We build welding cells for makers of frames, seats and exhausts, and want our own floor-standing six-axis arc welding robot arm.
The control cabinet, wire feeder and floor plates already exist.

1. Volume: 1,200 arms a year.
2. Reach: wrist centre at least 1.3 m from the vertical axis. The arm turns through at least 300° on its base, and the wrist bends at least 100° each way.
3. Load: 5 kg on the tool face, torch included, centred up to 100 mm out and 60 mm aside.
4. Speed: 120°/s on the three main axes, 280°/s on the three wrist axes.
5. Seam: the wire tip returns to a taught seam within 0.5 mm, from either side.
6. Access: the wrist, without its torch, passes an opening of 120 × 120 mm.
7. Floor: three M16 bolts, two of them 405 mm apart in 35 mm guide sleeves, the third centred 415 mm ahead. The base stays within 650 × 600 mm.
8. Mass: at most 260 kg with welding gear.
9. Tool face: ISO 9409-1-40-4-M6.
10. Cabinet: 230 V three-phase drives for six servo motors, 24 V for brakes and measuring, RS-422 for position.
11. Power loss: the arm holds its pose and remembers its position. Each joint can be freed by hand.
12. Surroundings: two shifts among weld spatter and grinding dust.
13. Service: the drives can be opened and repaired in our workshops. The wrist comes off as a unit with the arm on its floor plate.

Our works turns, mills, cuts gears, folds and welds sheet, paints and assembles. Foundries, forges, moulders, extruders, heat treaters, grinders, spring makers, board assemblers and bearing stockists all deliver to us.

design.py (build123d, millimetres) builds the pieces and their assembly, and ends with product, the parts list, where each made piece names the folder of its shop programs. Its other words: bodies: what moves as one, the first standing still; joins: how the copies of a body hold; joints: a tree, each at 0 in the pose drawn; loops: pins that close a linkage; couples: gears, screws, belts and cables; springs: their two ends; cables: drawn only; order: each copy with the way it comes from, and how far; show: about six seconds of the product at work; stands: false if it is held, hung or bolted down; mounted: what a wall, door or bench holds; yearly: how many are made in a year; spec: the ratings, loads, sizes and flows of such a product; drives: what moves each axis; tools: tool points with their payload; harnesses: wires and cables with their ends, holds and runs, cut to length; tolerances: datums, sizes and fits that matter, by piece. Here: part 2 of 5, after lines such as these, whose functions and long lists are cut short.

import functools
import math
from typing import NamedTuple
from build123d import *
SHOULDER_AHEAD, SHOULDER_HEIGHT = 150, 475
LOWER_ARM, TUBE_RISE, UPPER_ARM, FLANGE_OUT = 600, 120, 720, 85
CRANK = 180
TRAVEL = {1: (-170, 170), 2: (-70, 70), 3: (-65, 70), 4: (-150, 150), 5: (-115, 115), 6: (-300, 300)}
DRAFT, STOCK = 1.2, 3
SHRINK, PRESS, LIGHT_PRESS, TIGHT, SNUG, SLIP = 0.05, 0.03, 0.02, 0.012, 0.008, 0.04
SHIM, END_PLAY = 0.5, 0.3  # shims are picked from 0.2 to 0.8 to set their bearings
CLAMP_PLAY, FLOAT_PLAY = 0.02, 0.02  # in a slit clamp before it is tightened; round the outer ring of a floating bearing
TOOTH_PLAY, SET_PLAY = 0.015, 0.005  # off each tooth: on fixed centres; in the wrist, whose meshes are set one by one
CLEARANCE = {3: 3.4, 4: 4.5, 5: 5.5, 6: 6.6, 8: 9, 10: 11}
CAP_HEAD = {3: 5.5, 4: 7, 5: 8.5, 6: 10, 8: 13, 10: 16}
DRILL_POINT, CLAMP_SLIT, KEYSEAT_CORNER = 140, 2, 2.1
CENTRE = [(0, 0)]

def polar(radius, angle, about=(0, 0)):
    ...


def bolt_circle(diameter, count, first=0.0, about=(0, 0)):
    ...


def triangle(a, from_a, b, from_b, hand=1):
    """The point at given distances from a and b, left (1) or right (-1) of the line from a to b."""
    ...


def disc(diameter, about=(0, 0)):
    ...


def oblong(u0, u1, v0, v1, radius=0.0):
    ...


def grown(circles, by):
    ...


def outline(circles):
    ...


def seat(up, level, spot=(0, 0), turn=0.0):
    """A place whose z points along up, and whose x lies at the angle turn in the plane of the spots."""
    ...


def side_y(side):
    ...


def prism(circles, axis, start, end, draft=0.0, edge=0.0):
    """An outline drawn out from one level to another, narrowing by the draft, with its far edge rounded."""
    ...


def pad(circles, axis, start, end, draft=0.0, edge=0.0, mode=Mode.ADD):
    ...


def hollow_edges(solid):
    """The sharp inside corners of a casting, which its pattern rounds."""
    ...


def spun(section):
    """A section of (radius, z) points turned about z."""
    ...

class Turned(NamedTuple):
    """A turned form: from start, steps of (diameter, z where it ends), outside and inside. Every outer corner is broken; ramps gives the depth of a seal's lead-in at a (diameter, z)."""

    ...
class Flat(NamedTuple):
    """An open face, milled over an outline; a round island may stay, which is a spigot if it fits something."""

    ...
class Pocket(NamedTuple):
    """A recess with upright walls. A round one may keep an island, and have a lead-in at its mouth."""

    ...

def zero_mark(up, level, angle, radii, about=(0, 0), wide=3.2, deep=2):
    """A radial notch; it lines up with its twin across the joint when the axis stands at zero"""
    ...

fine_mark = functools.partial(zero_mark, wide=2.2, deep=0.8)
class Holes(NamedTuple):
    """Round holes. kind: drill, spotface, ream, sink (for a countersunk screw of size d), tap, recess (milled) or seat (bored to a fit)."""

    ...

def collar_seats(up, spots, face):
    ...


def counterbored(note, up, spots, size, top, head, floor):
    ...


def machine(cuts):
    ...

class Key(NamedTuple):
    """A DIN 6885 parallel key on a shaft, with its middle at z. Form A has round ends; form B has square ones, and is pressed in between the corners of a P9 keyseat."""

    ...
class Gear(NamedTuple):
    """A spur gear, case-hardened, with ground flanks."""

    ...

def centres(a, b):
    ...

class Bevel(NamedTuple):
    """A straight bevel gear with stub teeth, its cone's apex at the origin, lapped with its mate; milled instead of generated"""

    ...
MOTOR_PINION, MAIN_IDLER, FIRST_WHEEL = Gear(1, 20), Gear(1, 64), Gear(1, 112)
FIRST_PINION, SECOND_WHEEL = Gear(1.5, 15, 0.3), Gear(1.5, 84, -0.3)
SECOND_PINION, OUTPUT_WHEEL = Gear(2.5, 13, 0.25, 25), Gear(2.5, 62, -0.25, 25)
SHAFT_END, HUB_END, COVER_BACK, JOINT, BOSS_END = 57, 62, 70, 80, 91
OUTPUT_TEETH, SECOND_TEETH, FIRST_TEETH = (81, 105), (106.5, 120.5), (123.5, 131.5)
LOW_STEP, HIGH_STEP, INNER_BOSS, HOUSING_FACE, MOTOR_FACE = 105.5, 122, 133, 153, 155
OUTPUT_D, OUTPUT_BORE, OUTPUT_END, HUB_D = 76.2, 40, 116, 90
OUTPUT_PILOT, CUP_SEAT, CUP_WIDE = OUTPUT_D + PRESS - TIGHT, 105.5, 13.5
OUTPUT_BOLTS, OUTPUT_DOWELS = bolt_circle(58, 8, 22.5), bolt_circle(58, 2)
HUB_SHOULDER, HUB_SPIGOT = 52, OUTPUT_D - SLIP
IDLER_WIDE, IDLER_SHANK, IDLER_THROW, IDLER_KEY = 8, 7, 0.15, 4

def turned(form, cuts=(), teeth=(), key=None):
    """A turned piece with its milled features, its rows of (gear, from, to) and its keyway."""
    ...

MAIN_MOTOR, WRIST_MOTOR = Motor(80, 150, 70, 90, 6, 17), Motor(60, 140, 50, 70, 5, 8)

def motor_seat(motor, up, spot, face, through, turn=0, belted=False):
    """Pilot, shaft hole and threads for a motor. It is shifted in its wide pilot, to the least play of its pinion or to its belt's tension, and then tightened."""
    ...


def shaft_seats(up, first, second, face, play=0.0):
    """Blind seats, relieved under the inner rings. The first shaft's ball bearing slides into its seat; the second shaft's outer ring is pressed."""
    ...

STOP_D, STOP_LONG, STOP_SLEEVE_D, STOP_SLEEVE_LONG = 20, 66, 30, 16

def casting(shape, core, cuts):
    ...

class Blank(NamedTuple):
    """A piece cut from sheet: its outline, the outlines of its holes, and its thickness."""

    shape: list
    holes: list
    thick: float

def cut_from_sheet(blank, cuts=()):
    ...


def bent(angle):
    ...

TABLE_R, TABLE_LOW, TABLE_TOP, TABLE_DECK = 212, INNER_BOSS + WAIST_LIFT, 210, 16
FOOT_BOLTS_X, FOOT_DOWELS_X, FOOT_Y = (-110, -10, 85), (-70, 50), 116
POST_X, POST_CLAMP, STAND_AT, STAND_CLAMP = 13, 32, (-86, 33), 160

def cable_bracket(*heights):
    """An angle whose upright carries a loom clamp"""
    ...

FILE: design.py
def make_cable_stand():
    return bent(cable_bracket(STAND_CLAMP))


# ---------------------------------------------------------------- shoulder gear housings, about the shoulder axis; side -1 is the left

HOUSING_WALL = 10
SOLE = TABLE_TOP - SHOULDER_HEIGHT
MOTOR_AT, FIRST_AT = (6, 20), (-5, -97)
IDLER_AT = triangle(MOTOR_AT, centres(MOTOR_PINION, MAIN_IDLER), FIRST_AT, centres(MAIN_IDLER, FIRST_WHEEL))  # to the rear, where its pin clears the motor's screws
SECOND_AT = triangle((0, 0), centres(SECOND_PINION, OUTPUT_WHEEL), FIRST_AT, centres(FIRST_PINION, SECOND_WHEEL))
COVER_BOLTS = [(-46, 80), (20, 116), (88, 76), (145, -29), (197, -132), (248, -250), (165, -253), (15, -253), (-52, -175), (-71, -62)]
COVER_DOWELS = [(116, 27), (105, -253)]
SPRING_FOOT, SPRING_HEAD = (-8, 150), (-25, 480)
TIE_AT, ARCH_AT, FILLER_AT, DRAIN_AT = (172, -140), (104, 22), (52, 86), (190, -222)
SHOULDER_STOP = {1: (121, -5), -1: (41, -175)}  # the arm meets the right one at 72 degrees each way, the crank the left one at -66.5
SHOULDER_STOP_FOOT, GEAR_ROOM = 108, 166


def housing_profile(sole, inset=0.0):
    return [(20, 38, 88 - inset), (0, 0, 91 - inset), (-8, sole + 45, 45 - inset), (255, sole + 12, 12 - inset)]


@functools.cache
def gear_housing_shape(side):
    joint, floor = side * (JOINT - STOCK), side * (HOUSING_FACE - HOUSING_WALL)
    room = [*housing_profile(0, HOUSING_WALL)[:2], (-12, SOLE + 64, 38), (230, SOLE + 36, 10)]
    with BuildPart() as shape:
        pad(housing_profile(SOLE - 5), "Y", joint, side * HOUSING_FACE, DRAFT, 9)
        pad(room, "Y", joint, floor, DRAFT, 4, Mode.SUBTRACT)
        bosses = {spot: disc(18, spot) for spot in COVER_BOLTS + COVER_DOWELS[:1]}
        stop = disc(36, SHOULDER_STOP[side])
        bosses[SHOULDER_STOP[side]] = [*bosses.pop(COVER_DOWELS[0]), *stop, *bosses.pop(COVER_BOLTS[3]), (160, 15, 9)] if side > 0 else stop
        add([prism(boss, "Y", floor + side, joint, 2) & prism(housing_profile(SOLE, 3), "Y", joint, floor + side) for boss in bosses.values()])
        pad(disc(106, MOTOR_AT), "Y", floor + side, side * (INNER_BOSS + 1.5), 3)
        for spot, d in ((FIRST_AT, 42), (SECOND_AT, 60), (IDLER_AT, 20)):
            pad(disc(d, spot), "Y", floor + side, side * (INNER_BOSS - STOCK), 3)
        half = MAIN_MOTOR.side / 2 + 3
        pad(oblong(MOTOR_AT[0] - half, MOTOR_AT[0] + half, MOTOR_AT[1] - half, MOTOR_AT[1] + half, 7), "Y", floor, side * (MOTOR_FACE + STOCK), 3)
        fillet(hollow_edges(shape.solid()), 3)
    return shape.part


def gear_housing_cuts(side):
    inner, outer = side_y(-side), side_y(side)
    return [
        Flat("joint face", inner, housing_profile(SOLE - 5), side * (JOINT - STOCK), side * JOINT),
        *(Holes("recess", "boss face", inner, [spot], d + 2, side * (INNER_BOSS - STOCK), side * INNER_BOSS) for spot, d in ((FIRST_AT, 42), (SECOND_AT, 60), (IDLER_AT, 22))),
        *shaft_seats(inner, FIRST_AT, SECOND_AT, side * INNER_BOSS, END_PLAY),
        Holes("recess", "room for the output gear", inner, CENTRE, GEAR_ROOM, side * JOINT, side * (OUTPUT_TEETH[1] + 3)),
        Holes("ream", "idler pin", inner, [IDLER_AT], IDLER_SHANK, side * INNER_BOSS, side * (INNER_BOSS + 10.5)),
        Holes("seat", "stop pin", inner, [SHOULDER_STOP[side]], STOP_D, side * JOINT, side * SHOULDER_STOP_FOOT),
        Holes("tap", "cover screws", inner, COVER_BOLTS, 6, side * JOINT, side * (JOINT + 14)),
        Holes("ream", "cover dowels", inner, COVER_DOWELS, 6, side * JOINT, side * (JOINT + 9)),
        collar_seats(inner, COVER_DOWELS[1:], side * JOINT),
        Flat("motor face", outer, disc(120, MOTOR_AT), side * (MOTOR_FACE + STOCK), side * MOTOR_FACE),
        *motor_seat(MAIN_MOTOR, outer, MOTOR_AT, side * MOTOR_FACE, side * INNER_BOSS),
        Holes("tap", "tie mount", outer, [ARCH_AT], 4, side * HOUSING_FACE, side * (HOUSING_FACE - 6.2)),
        Flat("sole", "-Z", oblong(-44, 280, *sorted((side * (JOINT - STOCK), side * HOUSING_FACE))), SOLE - 5, SOLE),
        Holes("tap", "foot screws", "-Z", [(x + SHOULDER_AHEAD, side * FOOT_Y) for x in FOOT_BOLTS_X], 10, SOLE, SOLE + 18),
        Holes("ream", "foot dowels", "-Z", [(x + SHOULDER_AHEAD, side * FOOT_Y) for x in FOOT_DOWELS_X], 6, SOLE, SOLE + 10),
    ]


def make_left_housing():
    return casting(gear_housing_shape(-1), None, gear_housing_cuts(-1))


def make_right_housing():
    return casting(gear_housing_shape(1), None, gear_housing_cuts(1))


SEAL_BOSS_D, SEAL_BOSS = 128, HUB_END - 8
SPRING_EAR = [(*SPRING_FOOT, 20), (-30, 90, 8), (14, 96, 8)]  # on the right cover only


@functools.cache
def gear_cover_shape(side):
    joint = side * (JOINT + STOCK)
    with BuildPart() as shape:
        pad(housing_profile(SOLE + 1.5), "Y", joint, side * COVER_BACK, 3, 3)
        pad(disc(SEAL_BOSS_D), "Y", joint, side * (SEAL_BOSS - STOCK), 3)
        pad(disc(121), "Y", joint, side * (BOSS_END + STOCK), 3)
        for spot, d, level in ((FIRST_AT, 42, 66), (SECOND_AT, 54, 62)):
            pad(disc(d, spot), "Y", joint, side * level, 3, 3)
        if side > 0:
            pad(SPRING_EAR, "Y", joint, side * 58, 3, 3)
        pad(disc(89), "Y", side * (SEAL_BOSS - STOCK), joint, 2, mode=Mode.SUBTRACT)
        pad(disc(87), "Y", side * (BOSS_END + STOCK), joint, 2, mode=Mode.SUBTRACT)
    return shape.part


def gear_cover_cuts(side):
    inner, outer = side_y(-side), side_y(side)
    cuts = [
        Flat("bearing boss", outer, disc(122), side * (BOSS_END + STOCK), side * BOSS_END),
        Flat("joint face", outer, [(0, 80, 95), *housing_profile(SOLE)[1:]], side * BOSS_END, side * JOINT, 123),
        Holes("recess", "shoulder between the cups", outer, CENTRE, 99, side * BOSS_END, side * (HUB_END + CUP_WIDE), True),
        Holes("seat", "gear side cup", outer, CENTRE, CUP_SEAT, side * BOSS_END, side * (BOSS_END - CUP_WIDE)),
        *shaft_seats(outer, FIRST_AT, SECOND_AT, side * JOINT),
        Holes("ream", "dowels", outer, COVER_DOWELS, 6, side * JOINT, side * COVER_BACK, True),
        Holes("ream", "stop pin", outer, [SHOULDER_STOP[side]], STOP_D + 0.1, side * JOINT, side * COVER_BACK, True),
        Flat("seal boss", inner, disc(SEAL_BOSS_D), side * (SEAL_BOSS - STOCK), side * SEAL_BOSS),
        Holes("seat", "oil seal", inner, CENTRE, 110, side * SEAL_BOSS, side * (HUB_END - 1)),
        Holes("seat", "arm side cup", inner, CENTRE, CUP_SEAT, side * (HUB_END - 1), side * (HUB_END + CUP_WIDE)),
        *counterbored("cover screws", inner, COVER_BOLTS, 6, side * (58 if side > 0 else COVER_BACK), side * (JOINT - 4), side * JOINT),
        Holes("tap", "oil plugs", inner, [FILLER_AT, DRAIN_AT], 16, side * COVER_BACK, side * JOINT, True),
        Holes("tap", "tie mount", inner, [TIE_AT], 4, side * COVER_BACK, side * (COVER_BACK + 6.2)),
    ]
    if side > 0:
        cuts += [Holes("tap", "spring pin", outer, [SPRING_FOOT], 16, JOINT, 58, True), zero_mark(inner, SEAL_BOSS, 180, (60, 66))]
    return cuts


def make_left_cover():
    return casting(gear_cover_shape(-1), None, gear_cover_cuts(-1))


def make_right_cover():
    return casting(gear_cover_shape(1), None, gear_cover_cuts(1))


# ---------------------------------------------------------------- lower arm, crank, rod and springs

ARM_FRONT, ARM_REAR, ARM_HALF, ARM_WALL = -86, 28, 50, 8
ARM_HUB_R, ARM_EAR_R, ARM_KNEE, ARM_BOSS_ROOT = 64, 36, 472, 40
ELBOW = (0, LOWER_ARM)
ARM_CLAMPS, ARM_CLAMP_X = [(8, 140), (0, 466)], -72
ARM_BUFFER = (-28, 431)
CRANK_PASSAGE, SUPPORT_BOSS_D, HUB_BOSS_D, SPRING_BOSS_D = 108, 125, HUB_D + 8, 40
ARM_PROFILE = [(0, 0, ARM_HUB_R), (ARM_REAR + 40, 84, -40), (ARM_REAR + 30, LOWER_ARM - 44, -30), (*ELBOW, ARM_EAR_R), (ARM_FRONT + 30, ARM_KNEE, 30), (ARM_FRONT + 60, 66, 60)]
ARM_HEEL = [(14, -118, 4), (48, -86, -30), (36, -36, 8), (-46, -22, 8), (-24, -86, 10)]  # on the right wall; it meets the stop when the arm leans forward
ELBOW_WALL, ELBOW_BEARING, STUB_D = 23, (29, 44), 32  # each bearing lies in grease, between a closed floor and a lip seal
# A web joins the two ears behind the looms, and takes the preload and thrust of the elbow's tapered bearings
EAR_WEB_X, EAR_WEB_THICK, EAR_WEB_BELOW = 14, 16, (20, 60)
EAR_WEB = [(EAR_WEB_X, LOWER_ARM - below, EAR_WEB_THICK / 2) for below in EAR_WEB_BELOW]


@functools.cache
def lower_arm_shape():
    with BuildPart() as shape:
        for side in (-1, 1):
            pad(ARM_PROFILE, "Y", 0, side * ARM_HALF, DRAFT, 5)
            pad(disc(62, ELBOW), "Y", side * ARM_BOSS_ROOT, side * (ARM_HALF + STOCK), 3)
        pad(disc(SUPPORT_BOSS_D), "Y", -ARM_BOSS_ROOT, -ARM_HALF - STOCK, 3)
        pad(disc(HUB_BOSS_D), "Y", ARM_BOSS_ROOT, SHAFT_END + STOCK, 2)
        pad(disc(SPRING_BOSS_D, SPRING_HEAD), "Y", ARM_BOSS_ROOT, JOINT + STOCK, 4)
        fillet([edge for edge in hollow_edges(shape.solid()) if abs(edge.center().Y) > 1], 2)
        pad(ARM_HEEL, "Y", 0, ARM_HALF, DRAFT, 1.5)
    return shape.part


@functools.cache
def lower_arm_core():
    """The box's room: open below and behind for the crank and rod, and between the ears for the looms."""
    front, rear, half = ARM_FRONT + ARM_WALL, ARM_REAR - ARM_WALL, ARM_HALF - ARM_WALL
    room = [(-100, -145, 5), (95, -145, 5), (95, 225, 5), (rear + 2, 232, -2), (rear + 2, 448, -2), (70, 455, 5), (70, 660, 5), (-85, 660, 5), (-85, 545, 5), (-58, 536, -2), (front + 24, ARM_KNEE, 24), (front - 3, 50, -3), (-100, 42, 5)]
    with BuildPart() as core:
        for side in (-1, 1):
            pad(room, "Y", 0, side * half, DRAFT)
            pad(disc(68, ELBOW), "Y", side * half, side * ELBOW_WALL, 10, mode=Mode.SUBTRACT)  # bosses
            pad(EAR_WEB, "Y", side * half, 0, DRAFT, mode=Mode.SUBTRACT)
        pad(disc(133), "Y", -half, -35, 10, mode=Mode.SUBTRACT)
        pad(disc(110), "Y", half, 36, 45, mode=Mode.SUBTRACT)
        pad(disc(70, SPRING_HEAD), "Y", half, half - 5, 45, mode=Mode.SUBTRACT)
        for y, z in ARM_CLAMPS:
            pad(oblong(y - 14, y + 14, z - 10, z + 10, 4), "X", ARM_FRONT + 3, ARM_CLAMP_X, mode=Mode.SUBTRACT)
        pad(disc(20, ARM_BUFFER), "X", rear + 2, rear - 6, mode=Mode.SUBTRACT)
    return core.part


LOWER_ARM_CUTS = [
    Flat("support bearing boss", "-Y", disc(128), -ARM_HALF - STOCK, -ARM_HALF - 0.5),
    Holes("recess", "crank passage", "-Y", CENTRE, CRANK_PASSAGE, -ARM_HALF - 0.5, -35, True),
    Holes("seat", "support bearing", "-Y", CENTRE, 115, -ARM_HALF - 0.5, -37),
    # The hub's spigot pilots in the seal ring, and its shoulder preloads the tapered bearings through ring and shim
    Flat("hub end", "+Y", disc(HUB_D + 14), SHAFT_END + STOCK, SHAFT_END),
    Flat("hub shoulder", "+Y", disc(HUB_D + 14), SHAFT_END, HUB_SHOULDER, HUB_SPIGOT, True),
    Holes("ream", "hub dowels", "+Y", OUTPUT_DOWELS, 8, SHAFT_END, SHAFT_END - 10),
    *counterbored("hub screws", "-Y", OUTPUT_BOLTS, 8, 36, SHAFT_END - 15, SHAFT_END),
    zero_mark("+Y", ARM_HALF, 180, (60, 72)),
    zero_mark("+Y", ARM_HALF, 270, (62, 74), ELBOW),
    *(
        cut
        for side in (-1, 1)
        for cut in (
            Flat("elbow boss", side_y(side), disc(62, ELBOW), side * (ARM_HALF + STOCK), side * (ARM_HALF + 0.5)),
            Holes("seat", "elbow bearing and seal", side_y(side), [ELBOW], 47 - PRESS, side * (ARM_HALF + 0.5), side * ELBOW_BEARING[0]),
            Holes("recess", "grease room", side_y(side), [ELBOW], 41, side * ELBOW_BEARING[0], side * (ELBOW_BEARING[0] - 1.5)),
        )
    ),
    Flat("spring boss", "+Y", disc(SPRING_BOSS_D, SPRING_HEAD), JOINT + STOCK, JOINT),
    Holes("tap", "spring pin", "+Y", [SPRING_HEAD], 16, JOINT, JOINT - 25),
    Holes("tap", "clamp screws", "-X", ARM_CLAMPS, 5, ARM_FRONT, ARM_CLAMP_X, True),
    Holes("tap", "buffer stud", "+X", [ARM_BUFFER], 6, ARM_REAR, ARM_REAR - ARM_WALL - 6, True),
]


def make_lower_arm():
    return casting(lower_arm_shape(), lower_arm_core(), LOWER_ARM_CUTS)


PIN_FACE, CRANK_BACK, CRANK_BOSS, EYE_R = -13, -32, -56, 23
ROD_PIN_AT, ROD_PIN_D, ROD_PIN_FLOOR = (CRANK, 0), 20, -38
# The hub is screwed to its gear on the bench and goes through the arm's wall. The crank is keyed on it, in the lever's solid root,
# and clamped free of play, on a degreased seat, by a grade 12.9 screw at 75 N m
CRANK_BORE, CRANK_SEAT, CRANK_R = 84, 34, 58
# The key has the DIN 6885 section for this seat and is cut to length. It is sunk by half its height, to clear the hub's counterbores
CRANK_KEY = Key(22, 14, 18, 7, CRANK_BORE, 25.5, "B")
PINCH_AT, PINCH_SEAT = (-60, (PIN_FACE + CRANK_BACK) / 2), -32
CRANK_HUB = Turned(-PIN_FACE, [(CRANK_BORE - LIGHT_PRESS, CRANK_SEAT), (HUB_D, ARM_HALF), (96, HUB_SHOULDER), (HUB_SPIGOT, SHAFT_END)])
CRANK_HUB_CUTS = [
    Holes("ream", "hub dowels", "+Z", OUTPUT_DOWELS, 8, SHAFT_END, SHAFT_END - 10),
    *counterbored("hub screws", "-Z", OUTPUT_BOLTS, 8, -PIN_FACE, SHAFT_END - 15, SHAFT_END),
    CRANK_KEY.keyseat(HUB_D),
]
CRANK_PROFILE = [(0, 0, CRANK_R), (143, -68, -50), (*ROD_PIN_AT, EYE_R), (0, 0, CRANK_R), (-64, 22, 12), (-64, -22, 12)]
CRANK_CUTS = [
    Flat("inner face", "+Y", CRANK_PROFILE, PIN_FACE + STOCK, PIN_FACE),
    Holes("seat", "hub bore", "+Y", CENTRE, CRANK_BORE, PIN_FACE, -CRANK_SEAT - STOCK, True),
    Holes("seat", "rod pin", "+Y", [ROD_PIN_AT], ROD_PIN_D, PIN_FACE, ROD_PIN_FLOOR),
    Holes("tap", "rod pin screw", "+Y", [ROD_PIN_AT], 8, ROD_PIN_FLOOR, CRANK_BOSS, True),
    Flat("hub face", "-Y", disc(2 * CRANK_R), -CRANK_SEAT - STOCK, -CRANK_SEAT),
    Holes("spotface", "clamp screw head", "-Z", [PINCH_AT], 22, -44, PINCH_SEAT),
    Holes("drill", "clamp screw", "-Z", [PINCH_AT], CLEARANCE[10], PINCH_SEAT, 0),
    Holes("tap", "clamp screw", "-Z", [PINCH_AT], 10, 0, 24),
]


@functools.cache
def crank_shape():
    with BuildPart() as shape:
        pad(CRANK_PROFILE, "Y", PIN_FACE + STOCK, CRANK_BACK, 2, 1)
        pad(disc(2 * CRANK_R - 12), "Y", CRANK_BACK + 1, -CRANK_SEAT - STOCK, 2)
        pad(disc(2 * EYE_R - 10, ROD_PIN_AT), "Y", CRANK_BACK + 1, CRANK_BOSS, 3, 3)
        fillet(hollow_edges(shape.solid()), 2)
        pad(disc(CRANK_BORE - 2 * STOCK), "Y", -CRANK_SEAT - STOCK, PIN_FACE + STOCK, 2, mode=Mode.SUBTRACT)
    return shape.part


def make_crank():
    with BuildPart() as crank:
        add(crank_shape())
        machine(CRANK_CUTS)
        pad(CRANK_KEY.keyway(), "Y", PIN_FACE, -CRANK_SEAT, mode=Mode.SUBTRACT)
        pad(oblong(-CRANK_BORE, 0, -CLAMP_SLIT / 2, CLAMP_SLIT / 2), "Y", PIN_FACE, -CRANK_SEAT, mode=Mode.SUBTRACT)
    return crank.part


def make_crank_hub():
    return turned(CRANK_HUB, CRANK_HUB_CUTS)


ROD_DEEP, ROD_WIDE, ROD_WALL, ROD_CORNER, ROD_START = 36, 18, 2.5, 7, 12
ROD_EYE = Turned(-10, [(2 * EYE_R, 10)], [(30, 10)])
ROD_EYE_CUTS = [Holes("seat", "rod bearing", "+Z", CENTRE, 35 - PRESS, 10, -7)]
# One screw goes through bearing and pin, and draws the pin's collar against its boss
ROD_PIN = Turned(ROD_PIN_FLOOR + 0.5, [(ROD_PIN_D + PRESS, PIN_FACE), (28, -8), (21, -7), (15, 6.9)], [(CLEARANCE[8], 6.9)])
ROD_COPES = [Holes("recess", "cope for the eye", "+Y", [(0, 0), ELBOW], 2 * EYE_R, ROD_WIDE / 2, -ROD_WIDE / 2, True)]


def make_rod_tube():
    with BuildPart() as tube:
        with BuildSketch(Plane.XY.offset(ROD_START)):
            RectangleRounded(ROD_DEEP, ROD_WIDE, ROD_CORNER)
            RectangleRounded(ROD_DEEP - 2 * ROD_WALL, ROD_WIDE - 2 * ROD_WALL, ROD_CORNER - ROD_WALL, mode=Mode.SUBTRACT)
        extrude(amount=LOWER_ARM - 2 * ROD_START)
        machine(ROD_COPES)
    return tube.part


def make_rod_eye():
    return turned(ROD_EYE, ROD_EYE_CUTS)


def make_rod_pin():
    return turned(ROD_PIN)


# Each hook lies in a greased bronze roller that turns on its pin, behind a washer wider than the hook's eye
SPRING_D, SPRING_WIRE, SPRING_COILS = 40, 5, 49
SPRING_PIN_D, SPRING_COLLAR, ROLLER_D, ROLLER_GROOVE_D, ROLLER_LONG = 16, 3, 23.5, 19, 42
# The end coils are coned down to small hooks, which see 220 to 740 MPa over the whole travel: four fifths of what they bear for good.
HOOK_EYE, SPRING_CONE, SPRING_BODY = 24, 2 * SPRING_WIRE, (SPRING_COILS + 1) * SPRING_WIRE
HOOK_BEYOND = ROLLER_GROOVE_D / 2 + SPRING_WIRE
# Both lengths are over the hooks: a spring pulls 155 N with the arm upright and 525 N at 70 degrees.
SPRING_LENGTH, SPRING_FREE = math.dist(SPRING_FOOT, SPRING_HEAD) + 2 * HOOK_BEYOND, SPRING_BODY + 2 * (HOOK_EYE + SPRING_WIRE)
SPRING_GROOVES = [SPRING_COLLAR + (k + 0.5) * ROLLER_LONG for k in range(2)]
SPRING_ROLLER = Turned(-ROLLER_LONG / 2, [(ROLLER_D, -3), (ROLLER_GROOVE_D, 3), (ROLLER_D, ROLLER_LONG / 2)], [(SPRING_PIN_D, ROLLER_LONG / 2)])
SPRING_PIN_END = SPRING_COLLAR + 2 * ROLLER_LONG + END_PLAY
SPRING_PIN = Turned(-21, [(16, -3), (13.6, 0), (28, SPRING_COLLAR), (SPRING_PIN_D - SLIP, SPRING_PIN_END)])
SPRING_PIN_CUTS = [
    Holes("drill", "tommy bar hole", "+X", [(0, SPRING_GROOVES[1] - 5)], 5, SPRING_PIN_D / 2, -SPRING_PIN_D / 2, True),
    Holes("tap", "keeper screw", "+Z", CENTRE, 8, SPRING_PIN_END, SPRING_PIN_END - 15.5),
]


def coil(outside, wire, length):
    with BuildPart() as spring:
        with BuildSketch():
            Circle(outside / 2)
            Circle(outside / 2 - wire, mode=Mode.SUBTRACT)
        extrude(amount=length)
    return spring.part


def make_balance_spring():
    start, small = HOOK_EYE + SPRING_WIRE, HOOK_EYE / 2 + SPRING_WIRE
    outside = [(small, start), (SPRING_D / 2, start + SPRING_CONE), (SPRING_D / 2, SPRING_LENGTH - start - SPRING_CONE), (small, SPRING_LENGTH - start)]
    with BuildPart() as spring:
        add(spun(outside + [(r - SPRING_WIRE, z) for r, z in reversed(outside)]))
        for end, way in ((0, 1), (SPRING_LENGTH, -1)):
            r, centre = start / 2, (0, end + way * small)
            with BuildLine(Plane.XZ) as hook:
                ThreePointArc(*(polar(way * r, angle, centre) for angle in (145, 270, 365)))
                PolarLine(polar(way * r, 365, centre), small - 3, 5 + 90 * way)
            with BuildSketch(Plane(hook.line @ 0, z_dir=hook.line % 0)):
                Circle(SPRING_WIRE / 2)
            sweep(path=hook.line)
    return spring.part


def make_spring_roller():
    return turned(SPRING_ROLLER)


def make_spring_pin():
    return turned(SPRING_PIN, SPRING_PIN_CUTS)


# ---------------------------------------------------------------- elbow housing and axis 4, about the elbow axis

TUBE = (0, TUBE_RISE)
BARREL_R, BARREL_FRONT, CASE_R = 58, -214, 90
CASE_JOINT, CASE_FRONT, CASE_FLOOR, CASE_BACK = 26, 32, 57, 67
CHEEK_IN, CHEEK_OUT, CHEEK_ROOF = 54, 82, 52  # the near cheek bears the rod's pull, which lies in the arm's middle plane
LEVER_TOP, LEVER_ROOT, LEVER_ROOT_R = 22, 25, 25  # the lever sweeps up into its cheek under the gear case
RIB_FACE, RIB_RAMP = -41, (56, 120)  # the lever's rib runs out toward the root
FRONT_BEARING, REAR_BEARING, ROLL_FLOOR = -197, 3, 14
ROLL_PINION, CLUSTER_WHEEL = Gear(0.6, 12, 0.35), Gear(0.6, 72, -0.35)
CLUSTER_PINION, ROLL_WHEEL = Gear(1, 13, 0.35), Gear(1, 106, -0.35)  # the cluster is picked by tooth thickness, like a second shaft
MOTOR_RING, MOTOR_ANGLE = 48.4, {4: 90, 5: 210, 6: 330}  # the centre distance of a 219-3M belt on 60 teeth, and of a 177-3M belt on 37
SOCKET_TURN = {4: 180, 5: 90, 6: -90}
WRIST_MOTOR_AT = {axis: polar(MOTOR_RING, angle, TUBE) for axis, angle in MOTOR_ANGLE.items()}
CLUSTER_AT = triangle(TUBE, centres(CLUSTER_PINION, ROLL_WHEEL), WRIST_MOTOR_AT[4], centres(ROLL_PINION, CLUSTER_WHEEL), -1)
CASE_BOLTS, CASE_DOWELS = ([polar(81, a, TUBE) for a in angles] for angles in ((18, 90, 162, 236, 304), (140, 40)))
PAD_BOLTS, PAD_D, PAD_ROOT, PAD_FACE = [(-163, 108), (-13, 108)], 26, 45, 63  # M8 equipment pads
SPINDLE_SEAL, ROLL_HUB_D = 80, 45
# The gears of axis 4 run in fluid grease, ahead of the gear wall and in a tower of the case; the belts run dry behind the wall
TOWER_ROOM = [(*WRIST_MOTOR_AT[4], 12.2), (*CLUSTER_AT, CLUSTER_WHEEL.tip / 2 + 1.2)]
ROLL_FILLER, ROLL_DRAIN, DRAIN_FACE = (40, TUBE_RISE + 54), (20, 0), 42

# The belts are hooked over the motors' pulleys, and their tension is read, through a hatch under the case
HATCH_FACE, HATCH_BOLTS, CASE_CLAMP = TUBE_RISE - 82, [(48, -32), (48, 32)], (48, 9)
BELT_HATCH = Blank(oblong(CASE_FRONT + 0.3, CASE_BACK - 1, -39, 39, 3), [disc(CLEARANCE[4], spot) for spot in HATCH_BOLTS], 5)
BELT_HATCH_CUTS = [Holes("tap", "clamp screw", "-Z", [CASE_CLAMP], 5, 0, BELT_HATCH.thick, True)]
GEAR_WALL = Blank(disc(2 * CASE_R, TUBE), [disc(48, TUBE), disc(24, CLUSTER_AT), *(disc(CLEARANCE[6], spot) for spot in CASE_BOLTS)], CASE_FRONT - CASE_JOINT)
GEAR_WALL_CUTS = [Holes("seat", "roll wheel seal", "-Z", [TUBE], 55, 0, 4), Holes("ream", "dowels", "-Z", CASE_DOWELS, 6, 0, GEAR_WALL.thick, True)]
STUB_FLANGE_D, STUB_SEAT, STUB_BOLTS = 60, CHEEK_OUT - 8, bolt_circle(45, 4, 45)  # a shim under each stub's flange sets the bearings' preload
KEEL, FOLD_BUFFER, ROLL_STOP = 47, (-114, 0), (-160, 0)  # axis 4 meets its stop at 161 degrees
KEEL_CUTS = [
    Holes("tap", "buffer stud", "-Z", [FOLD_BUFFER], 6, CHEEK_ROOF - 0.1, CHEEK_ROOF + 10),  # the roof's draft falls away from its crown
    Holes("ream", "roll stop", "-Z", [ROLL_STOP], 10, KEEL, TUBE_RISE - 48, True),
    Holes("tap", "grease drain", "-Z", [ROLL_DRAIN], 6, DRAIN_FACE - 1, TUBE_RISE - 55, True),
]


def along_tube(section):
    """A body round the tube's axis, from (radius, x) points."""
    return seat("+X", 0, TUBE, 90) * spun(section)


@functools.cache
def elbow_housing_shape():
    cheek = [(20, 62, 5), (-106, 62, 5), (0, -2, 62)]
    lever = [(112, -132, -100), (*ROD_PIN_AT, EYE_R), (LEVER_ROOT + LEVER_ROOT_R, LEVER_TOP + LEVER_ROOT_R, -LEVER_ROOT_R)]
    with BuildPart() as shape:
        barrel = [(0, BARREL_FRONT - 8), (BARREL_R - 2, BARREL_FRONT - 2), (BARREL_R, BARREL_FRONT + 1), (BARREL_R, 0), (BARREL_R + 6, 7)]
        add(along_tube([*barrel, (CASE_R - 4, 13), (CASE_R, 17), (CASE_R, CASE_JOINT + 2), (0, CASE_JOINT + 11)]))
        for side in (-1, 1):
            pad(cheek + (lever if side < 0 else [(55, 14, 8), (32, 29, -7)]), "Y", 0, side * CHEEK_OUT, DRAFT, 3)
            pad([(-100, 53, 6), (-100, 90, 6), (-203, 90, 6), (-203, 53, 6)], "Y", 0, side * 22, 2, 4)  # keel
            pad(oblong(-104, 16, 60, 100, 5), "Y", 0, side * 42, 2)
            add([prism(disc(PAD_D, spot), "Y", side * PAD_ROOT, side * (PAD_FACE + 2), 4) for spot in PAD_BOLTS])
        pad(oblong(ROLL_FLOOR - 12, 18, CLUSTER_AT[1] - 20, CLUSTER_AT[1] + 14, 4), "Y", 0, CLUSTER_AT[0] + 14, 2, 3)  # round the cluster's bearing
    return shape.part


@functools.cache
def elbow_housing_core():
    """The barrel's bore and the room between the cheeks"""
    with BuildPart() as core:
        bore = [(0, BARREL_FRONT - 46), (40, BARREL_FRONT - 40), (40, FRONT_BEARING + 8), (49, FRONT_BEARING + 20), (49, REAR_BEARING - 20), (40, REAR_BEARING - 8), (40, CASE_JOINT + 40), (0, CASE_JOINT + 46)]
        add(along_tube(bore))
        for side in (-1, 1):
            pad([(225, -85, 5), (225, 37, 5), (17, CHEEK_ROOF - 5, -5), (5, CHEEK_ROOF - 5, 5), (-130, CHEEK_ROOF - 5, 5), (-130, -85, 5)], "Y", 0, side * CHEEK_IN, DRAFT)
        pad(disc(2 * EYE_R - 4, ROD_PIN_AT), "Y", -CHEEK_IN, PIN_FACE + STOCK, 2, mode=Mode.SUBTRACT)
        rib = prism([(58, 16, 4), (172, -14, 4), (172, 14, 4)], "Y", -CHEEK_IN, RIB_FACE, 2)
        ramp = Plane((RIB_RAMP[0], -CHEEK_IN, 0), z_dir=(CHEEK_IN + RIB_FACE, RIB_RAMP[0] - RIB_RAMP[1], 0))
        add(rib.split(ramp), mode=Mode.SUBTRACT)
    return core.part


ELBOW_HOUSING_CUTS = [
    Flat("gear case joint", "+X", disc(2 * CASE_R, TUBE), CASE_JOINT + 7.5, CASE_JOINT),
    Holes("recess", "roll wheel room", "+X", [TUBE], 112, CASE_JOINT, ROLL_FLOOR),
    Holes("recess", "cluster room", "+X", [CLUSTER_AT], 22, CASE_JOINT, ROLL_FLOOR),
    Holes("seat", "rear spindle bearing", "+X", [TUBE], 90, ROLL_FLOOR, REAR_BEARING),
    Holes("seat", "cluster bearing", "+X", [CLUSTER_AT], 15, ROLL_FLOOR, ROLL_FLOOR - 5),
    Holes("spotface", "cluster relief", "+X", [CLUSTER_AT], 11, ROLL_FLOOR - 5, ROLL_FLOOR - 6),
    Holes("tap", "upper gear case screws", "+X", CASE_BOLTS[:3], 5, CASE_JOINT, 10, True),
    Holes("tap", "lower gear case screws", "+X", CASE_BOLTS[3:], 5, CASE_JOINT, CASE_JOINT - 12),
    Holes("ream", "gear case dowels", "+X", CASE_DOWELS, 6, CASE_JOINT, CASE_JOINT - 8),
    collar_seats("+X", CASE_DOWELS[:1], CASE_JOINT),
    Flat("barrel end", "-X", disc(2 * BARREL_R, TUBE), BARREL_FRONT - 5, BARREL_FRONT),
    Holes("seat", "spindle seal", "-X", [TUBE], 100, BARREL_FRONT, BARREL_FRONT + 7),
    Holes("seat", "front spindle bearing", "-X", [TUBE], 95, BARREL_FRONT + 7, FRONT_BEARING),
    Holes("recess", "passage for the spindle's stop", "-X", [TUBE], 88, FRONT_BEARING, FRONT_BEARING + 15, True),
    fine_mark("-X", BARREL_FRONT, 90, (BARREL_R - 4, BARREL_R + 1), TUBE),
    zero_mark("+Y", CHEEK_OUT, 270, (52, 65)),
    *(
        cut
        for side in (-1, 1)
        for cut in (
            Holes("recess", "stub flange", side_y(side), CENTRE, STUB_FLANGE_D + 1, side * CHEEK_OUT, side * STUB_SEAT),
            Holes("seat", "elbow stub", side_y(side), CENTRE, STUB_D, side * STUB_SEAT, side * CHEEK_IN, True),
            Holes("tap", "stub screws", side_y(side), STUB_BOLTS, 5, side * STUB_SEAT, side * (STUB_SEAT - 14)),
            Holes("spotface", "equipment pads", side_y(side), PAD_BOLTS, 25, side * (PAD_FACE + 2), side * PAD_FACE),
            Holes("tap", "equipment screws", side_y(side), PAD_BOLTS, 8, side * PAD_FACE, side * 42, True),
        )
    ),
    Flat("rod pin boss", "+Y", disc(2 * EYE_R, ROD_PIN_AT), PIN_FACE + STOCK, PIN_FACE),
    Holes("seat", "rod pin", "+Y", [ROD_PIN_AT], ROD_PIN_D, PIN_FACE, ROD_PIN_FLOOR),
    Holes("tap", "rod pin screw", "+Y", [ROD_PIN_AT], 8, ROD_PIN_FLOOR, ROD_PIN_FLOOR - 23),
]


def make_elbow_housing():
    return casting(elbow_housing_shape(), elbow_housing_core(), ELBOW_HOUSING_CUTS + KEEL_CUTS)


@functools.cache
def gear_case_shape():
    joint, floor = CASE_FRONT - 2, CASE_FLOOR + 1
    tower = [*grown(TOWER_ROOM, 5.5), (*CASE_DOWELS[1], 8), (*polar(81, 65, TUBE), 8), (*CASE_BOLTS[1], 8)]
    hatch_posts = [[(*bolt, 8), (y, HATCH_FACE + 8, 8)] for bolt, (_, y) in zip(CASE_BOLTS[3:], HATCH_BOLTS)]
    with BuildPart() as shape:
        pad(disc(2 * CASE_R, TUBE), "X", joint, CASE_BACK + 2, DRAFT, 5)
        split(bisect_by=Plane((joint, 0, HATCH_FACE - 4)).rotated((0, -DRAFT, 0)))
        add(prism(disc(2 * CASE_R - 11, TUBE), "X", joint, floor, DRAFT).split(Plane.XY.offset(HATCH_FACE + 3)), mode=Mode.SUBTRACT)
        for boss in (tower, *hatch_posts, *(disc(16, spot) for spot in (CASE_BOLTS[0], CASE_BOLTS[2], CASE_DOWELS[0]))):
            pad(boss, "X", floor + 1, joint, DRAFT)
        pad(grown(TOWER_ROOM, -2), "X", joint, CASE_FLOOR - 2, DRAFT, mode=Mode.SUBTRACT)
        for spot in (TUBE, *(WRIST_MOTOR_AT[axis] for axis in BELT_LEVEL)):
            pad(disc(34, spot), "X", floor + 1, CASE_FLOOR - 2, 3)
        fillet(hollow_edges(shape.solid()), 2)
    return shape.part


GEAR_CASE_CUTS = [
    Flat("joint face", "-X", disc(2 * CASE_R, TUBE), CASE_FRONT - 2, CASE_FRONT),
    Holes("recess", "pulley room", "-X", [TUBE], 64, CASE_FRONT, CASE_FLOOR),
    Pocket("tower", "-X", TOWER_ROOM, CASE_FRONT, CASE_FLOOR),
    Holes("seat", "pulley bearing", "-X", [TUBE], 21 + FLOAT_PLAY, CASE_FLOOR, CASE_FLOOR + 5 + END_PLAY),
    Holes("spotface", "pulley relief", "-X", [TUBE], 17, CASE_FLOOR + 5, CASE_FLOOR + 6),
    Holes("seat", "cluster bearing", "-X", [CLUSTER_AT], 15 + FLOAT_PLAY, CASE_FLOOR, CASE_FLOOR + 5 + END_PLAY),
    Holes("spotface", "cluster relief", "-X", [CLUSTER_AT], 11, CASE_FLOOR + 5, CASE_FLOOR + 5.7),
    Holes("ream", "dowels", "-X", CASE_DOWELS, 6, CASE_FRONT, CASE_FRONT + 11),
    Flat("motor face", "+X", disc(2 * CASE_R, TUBE), CASE_BACK + 2, CASE_BACK),
    *(cut for axis, spot in WRIST_MOTOR_AT.items() for cut in motor_seat(WRIST_MOTOR, "+X", spot, CASE_BACK, CASE_FLOOR - 2, MOTOR_ANGLE[axis], axis > 4)),
    Holes("tap", "grease filler", "+X", [ROLL_FILLER], 8, CASE_BACK, CASE_FLOOR, True),
    *counterbored("case screws", "+X", CASE_BOLTS, 5, CASE_BACK, CASE_BACK - 6, CASE_FRONT),
    Flat("hatch face", "-Z", oblong(CASE_FRONT - 2, CASE_BACK + 2, -40, 40), TUBE_RISE - CASE_R, HATCH_FACE),
    Pocket("hatch", "-Z", oblong(CASE_FRONT - 8, CASE_FLOOR - 1, -23, 23, 5.5), HATCH_FACE, HATCH_FACE + 5.5),
    Holes("tap", "hatch screws", "-Z", HATCH_BOLTS, 4, HATCH_FACE, HATCH_FACE + 9),
]


def make_gear_case():
    return casting(gear_case_shape(), None, GEAR_CASE_CUTS)


def make_gear_wall():
    return cut_from_sheet(GEAR_WALL, GEAR_WALL_CUTS)


def make_belt_hatch():
    return cut_from_sheet(BELT_HATCH, BELT_HATCH_CUTS)


STUB_PILOT = STUB_D - LIGHT_PRESS
ELBOW_STUB = Turned(ELBOW_BEARING[0], [(25, ELBOW_BEARING[1]), (STUB_PILOT, STUB_SEAT + SHIM), (STUB_FLANGE_D, CHEEK_OUT)], ramps={(STUB_PILOT, ELBOW_BEARING[1]): 0.6})
ELBOW_STUB_CUTS = [
    Holes("sink", "stub screws", "+Z", STUB_BOLTS, 5, CHEEK_OUT, STUB_SEAT + SHIM, True),
    Holes("tap", "grease plug", "+Z", CENTRE, 8, CHEEK_OUT, CHEEK_OUT - 10),
    Holes("drill", "grease way", "+Z", CENTRE, 5, CHEEK_OUT, ELBOW_BEARING[0], True),
]
ELBOW_SHIM = Blank(disc(STUB_FLANGE_D), [disc(STUB_D + 0.4), *(disc(CLEARANCE[5], spot) for spot in STUB_BOLTS)], SHIM)
TUBE_D, TUBE_BORE, TUBE_PILOT, TUBE_REAR = 104, 82, 84, -228
WRIST_BACK, CROSS_X = 124, 76
KEY_HOLES = {5: 121, 6: 101.5}  # behind the wrist's cross shafts: two plugged holes, through which a key frees the wrist from its drive shafts
TUBE_FRONT = WRIST_BACK - UPPER_ARM
TUBE_BOLTS, ROLL_BOLTS = bolt_circle(94, 6), bolt_circle(59, 6, 30)
WRIST_BOLTS = [polar(47, a) for a in (63, 117, 243, 297)]
TUBE_PLUGS = [(0, CROSS_X + z - UPPER_ARM) for z in KEY_HOLES.values()]
SPINDLE_WAIST, SPINDLE_END, ROLL_TEETH, ROLL_BOLT_SEAT = 72, 17, (15, 25), 20
SPINDLE = Turned(
    TUBE_REAR - 5,
    [(TUBE_PILOT - SLIP, TUBE_REAR), (110, BARREL_FRONT - 2), (SPINDLE_SEAL, FRONT_BEARING - 10), (75, FRONT_BEARING + 1), (SPINDLE_WAIST, REAR_BEARING - 2), (70, SPINDLE_END)],
    [(48, SPINDLE_END)],
)
SPINDLE_CUTS = [
    Holes("tap", "roll wheel screws", "+Z", ROLL_BOLTS, 5, SPINDLE_END, SPINDLE_END - 11),
    Holes("sink", "tube screws", "+Z", TUBE_BOLTS, 5, BARREL_FRONT - 2, TUBE_REAR, True),
    Holes("ream", "stop pin", "+Y", [(0, ROLL_STOP[0])], 8, SPINDLE_WAIST / 2, 23, True),
    Holes("drill", "zero mark", "+Y", [(0, BARREL_FRONT - 5)], 2, 55, 54),
]
ARM_TUBE = Turned(TUBE_FRONT, [(TUBE_D, TUBE_REAR)], [(TUBE_PILOT, TUBE_FRONT + 8), (TUBE_BORE, TUBE_REAR - 8), (TUBE_PILOT, TUBE_REAR)])
ARM_TUBE_CUTS = [
    Holes("tap", "spindle screws", "+Z", TUBE_BOLTS, 5, TUBE_REAR, TUBE_REAR - 16),
    Holes("tap", "wrist screws", "-Z", WRIST_BOLTS, 5, TUBE_FRONT, TUBE_FRONT + 16),
    Holes("tap", "key holes", "+X", TUBE_PLUGS, 16, TUBE_D / 2, TUBE_BORE / 2 - 1, True),
]
HUB_BEARING, SHAFT_FLOAT = CASE_FRONT - 7, 0.5  # the drive shafts' bearing in the wheel, and the room ahead of it
ROLL_WHEEL_BLANK = Turned(
    REAR_BEARING + 10 + SHIM,
    [(76, ROLL_TEETH[0]), (ROLL_WHEEL.tip, ROLL_TEETH[1]), (ROLL_HUB_D, CASE_FRONT)],
    [(70 - TIGHT, SPINDLE_END), (33, HUB_BEARING - SHAFT_FLOAT), (37 + FLOAT_PLAY, CASE_FRONT)],
    ramps={(ROLL_HUB_D, CASE_FRONT): 1},
)
ROLL_WHEEL_CUTS = counterbored("spindle screws", "+Z", ROLL_BOLTS, 5, ROLL_TEETH[1], ROLL_BOLT_SEAT, SPINDLE_END)
CLUSTER_ROWS = [(CLUSTER_PINION, ROLL_FLOOR, CASE_JOINT), (CLUSTER_WHEEL, 46, 53)]
# The front bearing lies behind the roll wheel, so its journal is ground to g6 and goes in by hand
ROLL_CLUSTER = Turned(ROLL_FLOOR - 5, [(6 - SNUG, ROLL_FLOOR), (CLUSTER_PINION.tip, CASE_JOINT), (10, 46), (CLUSTER_WHEEL.tip, 53), (8.8, CASE_FLOOR), (6, CASE_FLOOR + 5)], edge=0.3)


def make_elbow_stub():
    return turned(ELBOW_STUB, ELBOW_STUB_CUTS)


def make_elbow_shim():
    return cut_from_sheet(ELBOW_SHIM)


def make_spindle():
    return turned(SPINDLE, SPINDLE_CUTS)


def make_arm_tube():
    return turned(ARM_TUBE, ARM_TUBE_CUTS)


def make_roll_wheel():
    return turned(ROLL_WHEEL_BLANK, ROLL_WHEEL_CUTS, [(ROLL_WHEEL, *ROLL_TEETH)])


def make_roll_cluster():
    return turned(ROLL_CLUSTER, teeth=CLUSTER_ROWS)


# ---------------------------------------------------------------- belts and drive shafts of axes 5 and 6

BELT_PITCH, BELT_WIDE, BELT_THICK, SMALL_TEETH, LARGE_TEETH, TURN_TEETH = 3, 9, 1.2, 15, 60, 37  # HTD 3M
GROOVE_WIDE, GROOVE_DEEP, GROOVE_FLARE, PULLEY_WIDE = 2, 1.25, 15, 9.5
BELT_LEVEL = {5: 34.5, 6: 46.5}
# Both pulleys are pressed fast to their shafts, and a bearing between them makes the pair one unit, which stays in the arm when the wrist comes off.
# The wrist locates it endwise; its two outer bearings float, as the arm grows 0.15 more than the shafts in 20 K.
PINION_END, SHAFT_START = 78, {5: 113, 6: 94}
SHAFT_FRONT = {axis: CROSS_X + start - UPPER_ARM for axis, start in SHAFT_START.items()}
OUTER_SHAFT_D, OUTER_BORE, OUTER_NOSE, INNER_SHAFT_D, INNER_BORE, INNER_NOSE = 30, 24, 29, 14, 7, 10
PULLEY_HUB_D, PULLEY_HUB_END, JOURNAL_D, MIDDLE_BEARING = 25, HUB_BEARING - 20, 12 + SNUG, BELT_LEVEL[5] + PULLEY_WIDE - 5
GRUB_Z, FLAT_DEEP, HUB_PIN_X = 4, 0.5, HUB_BEARING - 10
OUTER_SHAFT = Turned(
    SHAFT_FRONT[5],
    [(OUTER_NOSE - CLAMP_PLAY, SHAFT_FRONT[5] + 18), (OUTER_SHAFT_D, HUB_BEARING)],
    [(OUTER_BORE, PULLEY_HUB_END - 1), (PULLEY_HUB_D - PRESS, HUB_BEARING)],
    0.8,
)
INNER_SHAFT = Turned(
    SHAFT_FRONT[6],
    [(INNER_NOSE - CLAMP_PLAY, SHAFT_FRONT[6] + 16), (INNER_SHAFT_D, MIDDLE_BEARING), (JOURNAL_D, CASE_FLOOR + 5)],
    [(INNER_BORE, CASE_FLOOR + 5)],
)


def pulley_d(teeth):
    return round(teeth * BELT_PITCH / math.pi - 0.76, 2)


BEND_PULLEY = Turned(
    PULLEY_HUB_END - BELT_LEVEL[5],
    [(PULLEY_HUB_D, -2.5), (28.5, -1), (61, 0), (pulley_d(LARGE_TEETH), PULLEY_WIDE)],
    [(17, MIDDLE_BEARING - BELT_LEVEL[5]), (21 - TIGHT, PULLEY_WIDE)],
    0.3,
)
# The turn pulley's flange is as wide as the bend pulley's, since it also keeps the bend belt on
TURN_PULLEY = Turned(-2.5, [(14.8, -1.7), (61, 0), (pulley_d(TURN_TEETH), PULLEY_WIDE), (14.8, 10.5)], [(12 - LIGHT_PRESS, 10.5)], 0.3)
MOTOR_PULLEY = Turned(0, [(pulley_d(SMALL_TEETH), PULLEY_WIDE), (20, PULLEY_WIDE + 7)], [(WRIST_MOTOR.shaft + SLIP, PULLEY_WIDE + 7)], 0.3)


def grub_holes(levels, outside, bore):
    return [Holes("tap", "set screw", "+X", [(0, z) for z in levels], 4, outside / 2, bore / 2 - 1, True)]


def hub_pin_hole(z, outside, bore):
    return Holes("ream", "hub pin", "+X", [(0, z)], 3, outside / 2, bore / 2 - 1, True)


BEND_PULLEY_CUTS = [hub_pin_hole(HUB_PIN_X - BELT_LEVEL[5], PULLEY_HUB_D, BEND_PULLEY.inside[0][0])]
TURN_PULLEY_CUTS = grub_holes([GRUB_Z], pulley_d(TURN_TEETH), JOURNAL_D)
MOTOR_PULLEY_CUTS = grub_holes([PULLEY_WIDE + 3.5], 20, WRIST_MOTOR.shaft)


def shaft_flat(d, z):
    return Pocket("flat for a set screw", "+X", oblong(-9, 9, z - 3.2, z + 3.2, 3.1), d / 2 + 0.5, d / 2 - FLAT_DEEP)


OUTER_SHAFT_CUTS = [hub_pin_hole(HUB_PIN_X, OUTER_SHAFT_D, OUTER_BORE)]
INNER_SHAFT_CUTS = [shaft_flat(JOURNAL_D, BELT_LEVEL[6] + GRUB_Z)]


class Sleeve(NamedTuple):
    """A clamping sleeve, slit along its -x side and cut half through between its two screws. The front screw grips a pinion's shank, the rear one a drive shaft."""

    form: Turned
    screw: int
    length: float
    spots: list
    head: float
    parting: float
    windows: list = []

    @property
    def radius(self):
        return self.form.outside[-1][0] / 2

    @property
    def end(self):
        return self.form.outside[-1][1]

    def cuts(self):
        notches = [Pocket("notch for a screw's head", "+Y", [(u, z, CAP_HEAD[self.screw] / 2 + 0.25) for u in (x, -self.radius)], self.radius, self.head) for x, z in self.spots]
        passages = Holes("drill", "clamp screws", "+Y", self.spots, CLEARANCE[self.screw], self.head, 0)
        return [*notches, passages, Holes("tap", "clamp screws", "+Y", self.spots, self.screw, 0, -self.radius, True), *self.windows]


# Each sleeve is pushed against its pinion's rear bearing with 50 N before its front screw is tightened. They hold 30 and 9 N m, against peaks of 1.7 and 1.
INNER_COUPLING = Sleeve(Turned(PINION_END, [(10.4, PINION_END + 1), (27, 108)], [(8 + CLAMP_PLAY, 93), (INNER_NOSE, 108)], 1), 4, 12, [(-8.2, 86), (-8.2, KEY_HOLES[6])], 4, 93)
COUPLING_WINDOW = Pocket("window to the inner sleeve", "+Y", [(-12, z, 7) for _, z in INNER_COUPLING.spots], 24, 0)
COUPLING = Sleeve(Turned(62, [(23.5, 63), (48, 129)], [(20 + CLAMP_PLAY, PINION_END - 0.5), (OUTER_NOSE, 129)], 1), 5, 20, [(-18.5, 70), (-18.5, KEY_HOLES[5])], 8, 111, [COUPLING_WINDOW])


def cross_hole(z, d):
    return Holes("ream", "cross pin", "+X", [(0, z)], 3, d / 2, -d / 2, True)


def belt_groove(teeth):
    """Centres of a groove's round root and of its flared mouth."""
    root = (pulley_d(teeth) / 2 - GROOVE_DEEP + GROOVE_WIDE / 2, 0)
    return [polar(GROOVE_WIDE, GROOVE_FLARE, root), root, polar(GROOVE_WIDE, -GROOVE_FLARE, root)]


def pulley(form, teeth, cuts):
    with BuildPart() as wheel:
        add(spun(form.section()))
        with BuildSketch():
            with PolarLocations(0, teeth):
                add(outline([(*centre, GROOVE_WIDE / 2) for centre in belt_groove(teeth)]))
        extrude(amount=PULLEY_WIDE, mode=Mode.SUBTRACT)
        machine(cuts)
    return wheel.part


def make_bend_pulley():
    return pulley(BEND_PULLEY, LARGE_TEETH, BEND_PULLEY_CUTS)


def make_turn_pulley():
    return pulley(TURN_PULLEY, TURN_TEETH, TURN_PULLEY_CUTS)


def make_motor_pulley():
    return pulley(MOTOR_PULLEY, SMALL_TEETH, MOTOR_PULLEY_CUTS)


def make_belt(teeth):
    inside = [(0, 0, pulley_d(teeth) / 2 + 0.02), (MOTOR_RING, 0, pulley_d(SMALL_TEETH) / 2 + 0.02)]
    return cut_from_sheet(Blank(grown(inside, BELT_THICK), [inside], BELT_WIDE))


def clamping_sleeve(sleeve):
    r = sleeve.radius + 1
    with BuildPart() as piece:
        add(spun(sleeve.form.section()))
        machine(sleeve.cuts())
        pad(oblong(-r, 0, -CLAMP_SLIT / 2, CLAMP_SLIT / 2), "Z", sleeve.form.start, sleeve.end, mode=Mode.SUBTRACT)
        pad(oblong(-r, 0, -r, r), "Z", sleeve.parting, sleeve.parting + CLAMP_SLIT, mode=Mode.SUBTRACT)
    return piece.part


def make_coupling():
    return clamping_sleeve(COUPLING)


def make_inner_coupling():
    return clamping_sleeve(INNER_COUPLING)


def make_outer_shaft():
    return turned(OUTER_SHAFT, OUTER_SHAFT_CUTS)


def make_inner_shaft():
    return turned(INNER_SHAFT, INNER_SHAFT_CUTS)


# ---------------------------------------------------------------- wrist, about the point where axes 4, 5 and 6 meet

FORK_NOSE_R, FORK_IN, FORK_FLOOR, FORK_OUT, WRIST_COVER_THICK = 50, 27.5, 36.5, 47, 7
FORK_PROFILE = [(0, 0, FORK_NOSE_R), (84, 0, 25)]
THROAT, BEVEL_ROOM_R, BEVEL_ROOM_HALF = 30.5, 34.3, 24.5
WRIST_COVER_BOLTS = [polar(43.5, 130), polar(43.5, -130), (42, 29.5), (42, -29.5), (98, 0)]
WRIST_COVER_DOWELS = [(64, -25), (64, 25)]
BEVEL_PLUG, COVER_PLUGS = (CROSS_X + 12, 0), [(38, -18), (38, 18)]  # each gear room has two plugs: fresh grease goes in at one, and drives the old out at the other
CARRIER_BOLTS = bolt_circle(68, 2)
WRIST_BOLT_SEAT = 108
CROSS_PINION, WRIST_IDLER, WRIST_WHEEL = Gear(1, 12, 0.35, play=SET_PLAY), Gear(1, 34, -0.35, play=SET_PLAY), Gear(1, 72, 0.35, play=SET_PLAY)
WRIST_TEETH = (38, 46)
CROSS_AT, WRIST_IDLER_AT = (CROSS_X, 0), (centres(WRIST_IDLER, WRIST_WHEEL), 0)
BEND_PINION, BEND_BEVEL = Bevel(13, 31, 4.5), Bevel(31, 13, 4.5)
TURN_PINION, TURN_BEVEL = Bevel(11, 22, 4.5), Bevel(22, 11, 4.5)
MITRE = Bevel(14, 14, 5.5)
BEVEL_PIN_Z, MITRE_PIN_Z, MITRE_BACK = 19.8, 18.1, 21
CROSS_D, MITRE_BORE = 10 + SNUG, 12  # bevels and mitres are ground to the size of their shafts, so that they run true
HAND_HALF, HAND_R, HAND_NOSE = 27, 28, 60
HAND_BOLTS, RETAINER_BOLTS = bolt_circle(41, 4, 45), bolt_circle(49, 4, 45)


@functools.cache
def wrist_fork_shape():
    with BuildPart() as shape:
        add(seat("+X", 0, turn=90) * spun([(0, 24), (40, 26), (TUBE_D / 2, 62), (TUBE_D / 2, WRIST_BACK + 2), (0, WRIST_BACK + 7)]))
        for side in (-1, 1):
            pad(FORK_PROFILE, "Y", 0, side * (FORK_OUT + 2), DRAFT)
        for side in (-1, 1):
            pad([(0, 0, 37), (*WRIST_IDLER_AT, 18), (*CROSS_AT, 9)], "Y", side * (TUBE_D / 2 + 1), side * (FORK_FLOOR + 2), 3, mode=Mode.SUBTRACT)
    return shape.part


@functools.cache
def wrist_fork_core():
    """The throat in which the hand swings, and the room of the bevel gears"""
    swing = 180 - TRAVEL[5][1]
    with BuildPart() as core:
        for side in (-1, 1):
            pad([(*polar(60, swing), THROAT), (-45, 55, THROAT), (-45, -55, THROAT), (*polar(60, -swing), THROAT), (CROSS_X, 0, THROAT - CROSS_X * math.sin(math.radians(swing)))], "Y", 0, side * (FORK_IN - 1.5), DRAFT)
            pad([(*CROSS_AT, BEVEL_ROOM_R), (WRIST_BACK + 20, 0, BEVEL_ROOM_R)], "Y", 0, side * BEVEL_ROOM_HALF, DRAFT, 8)
    return core.part
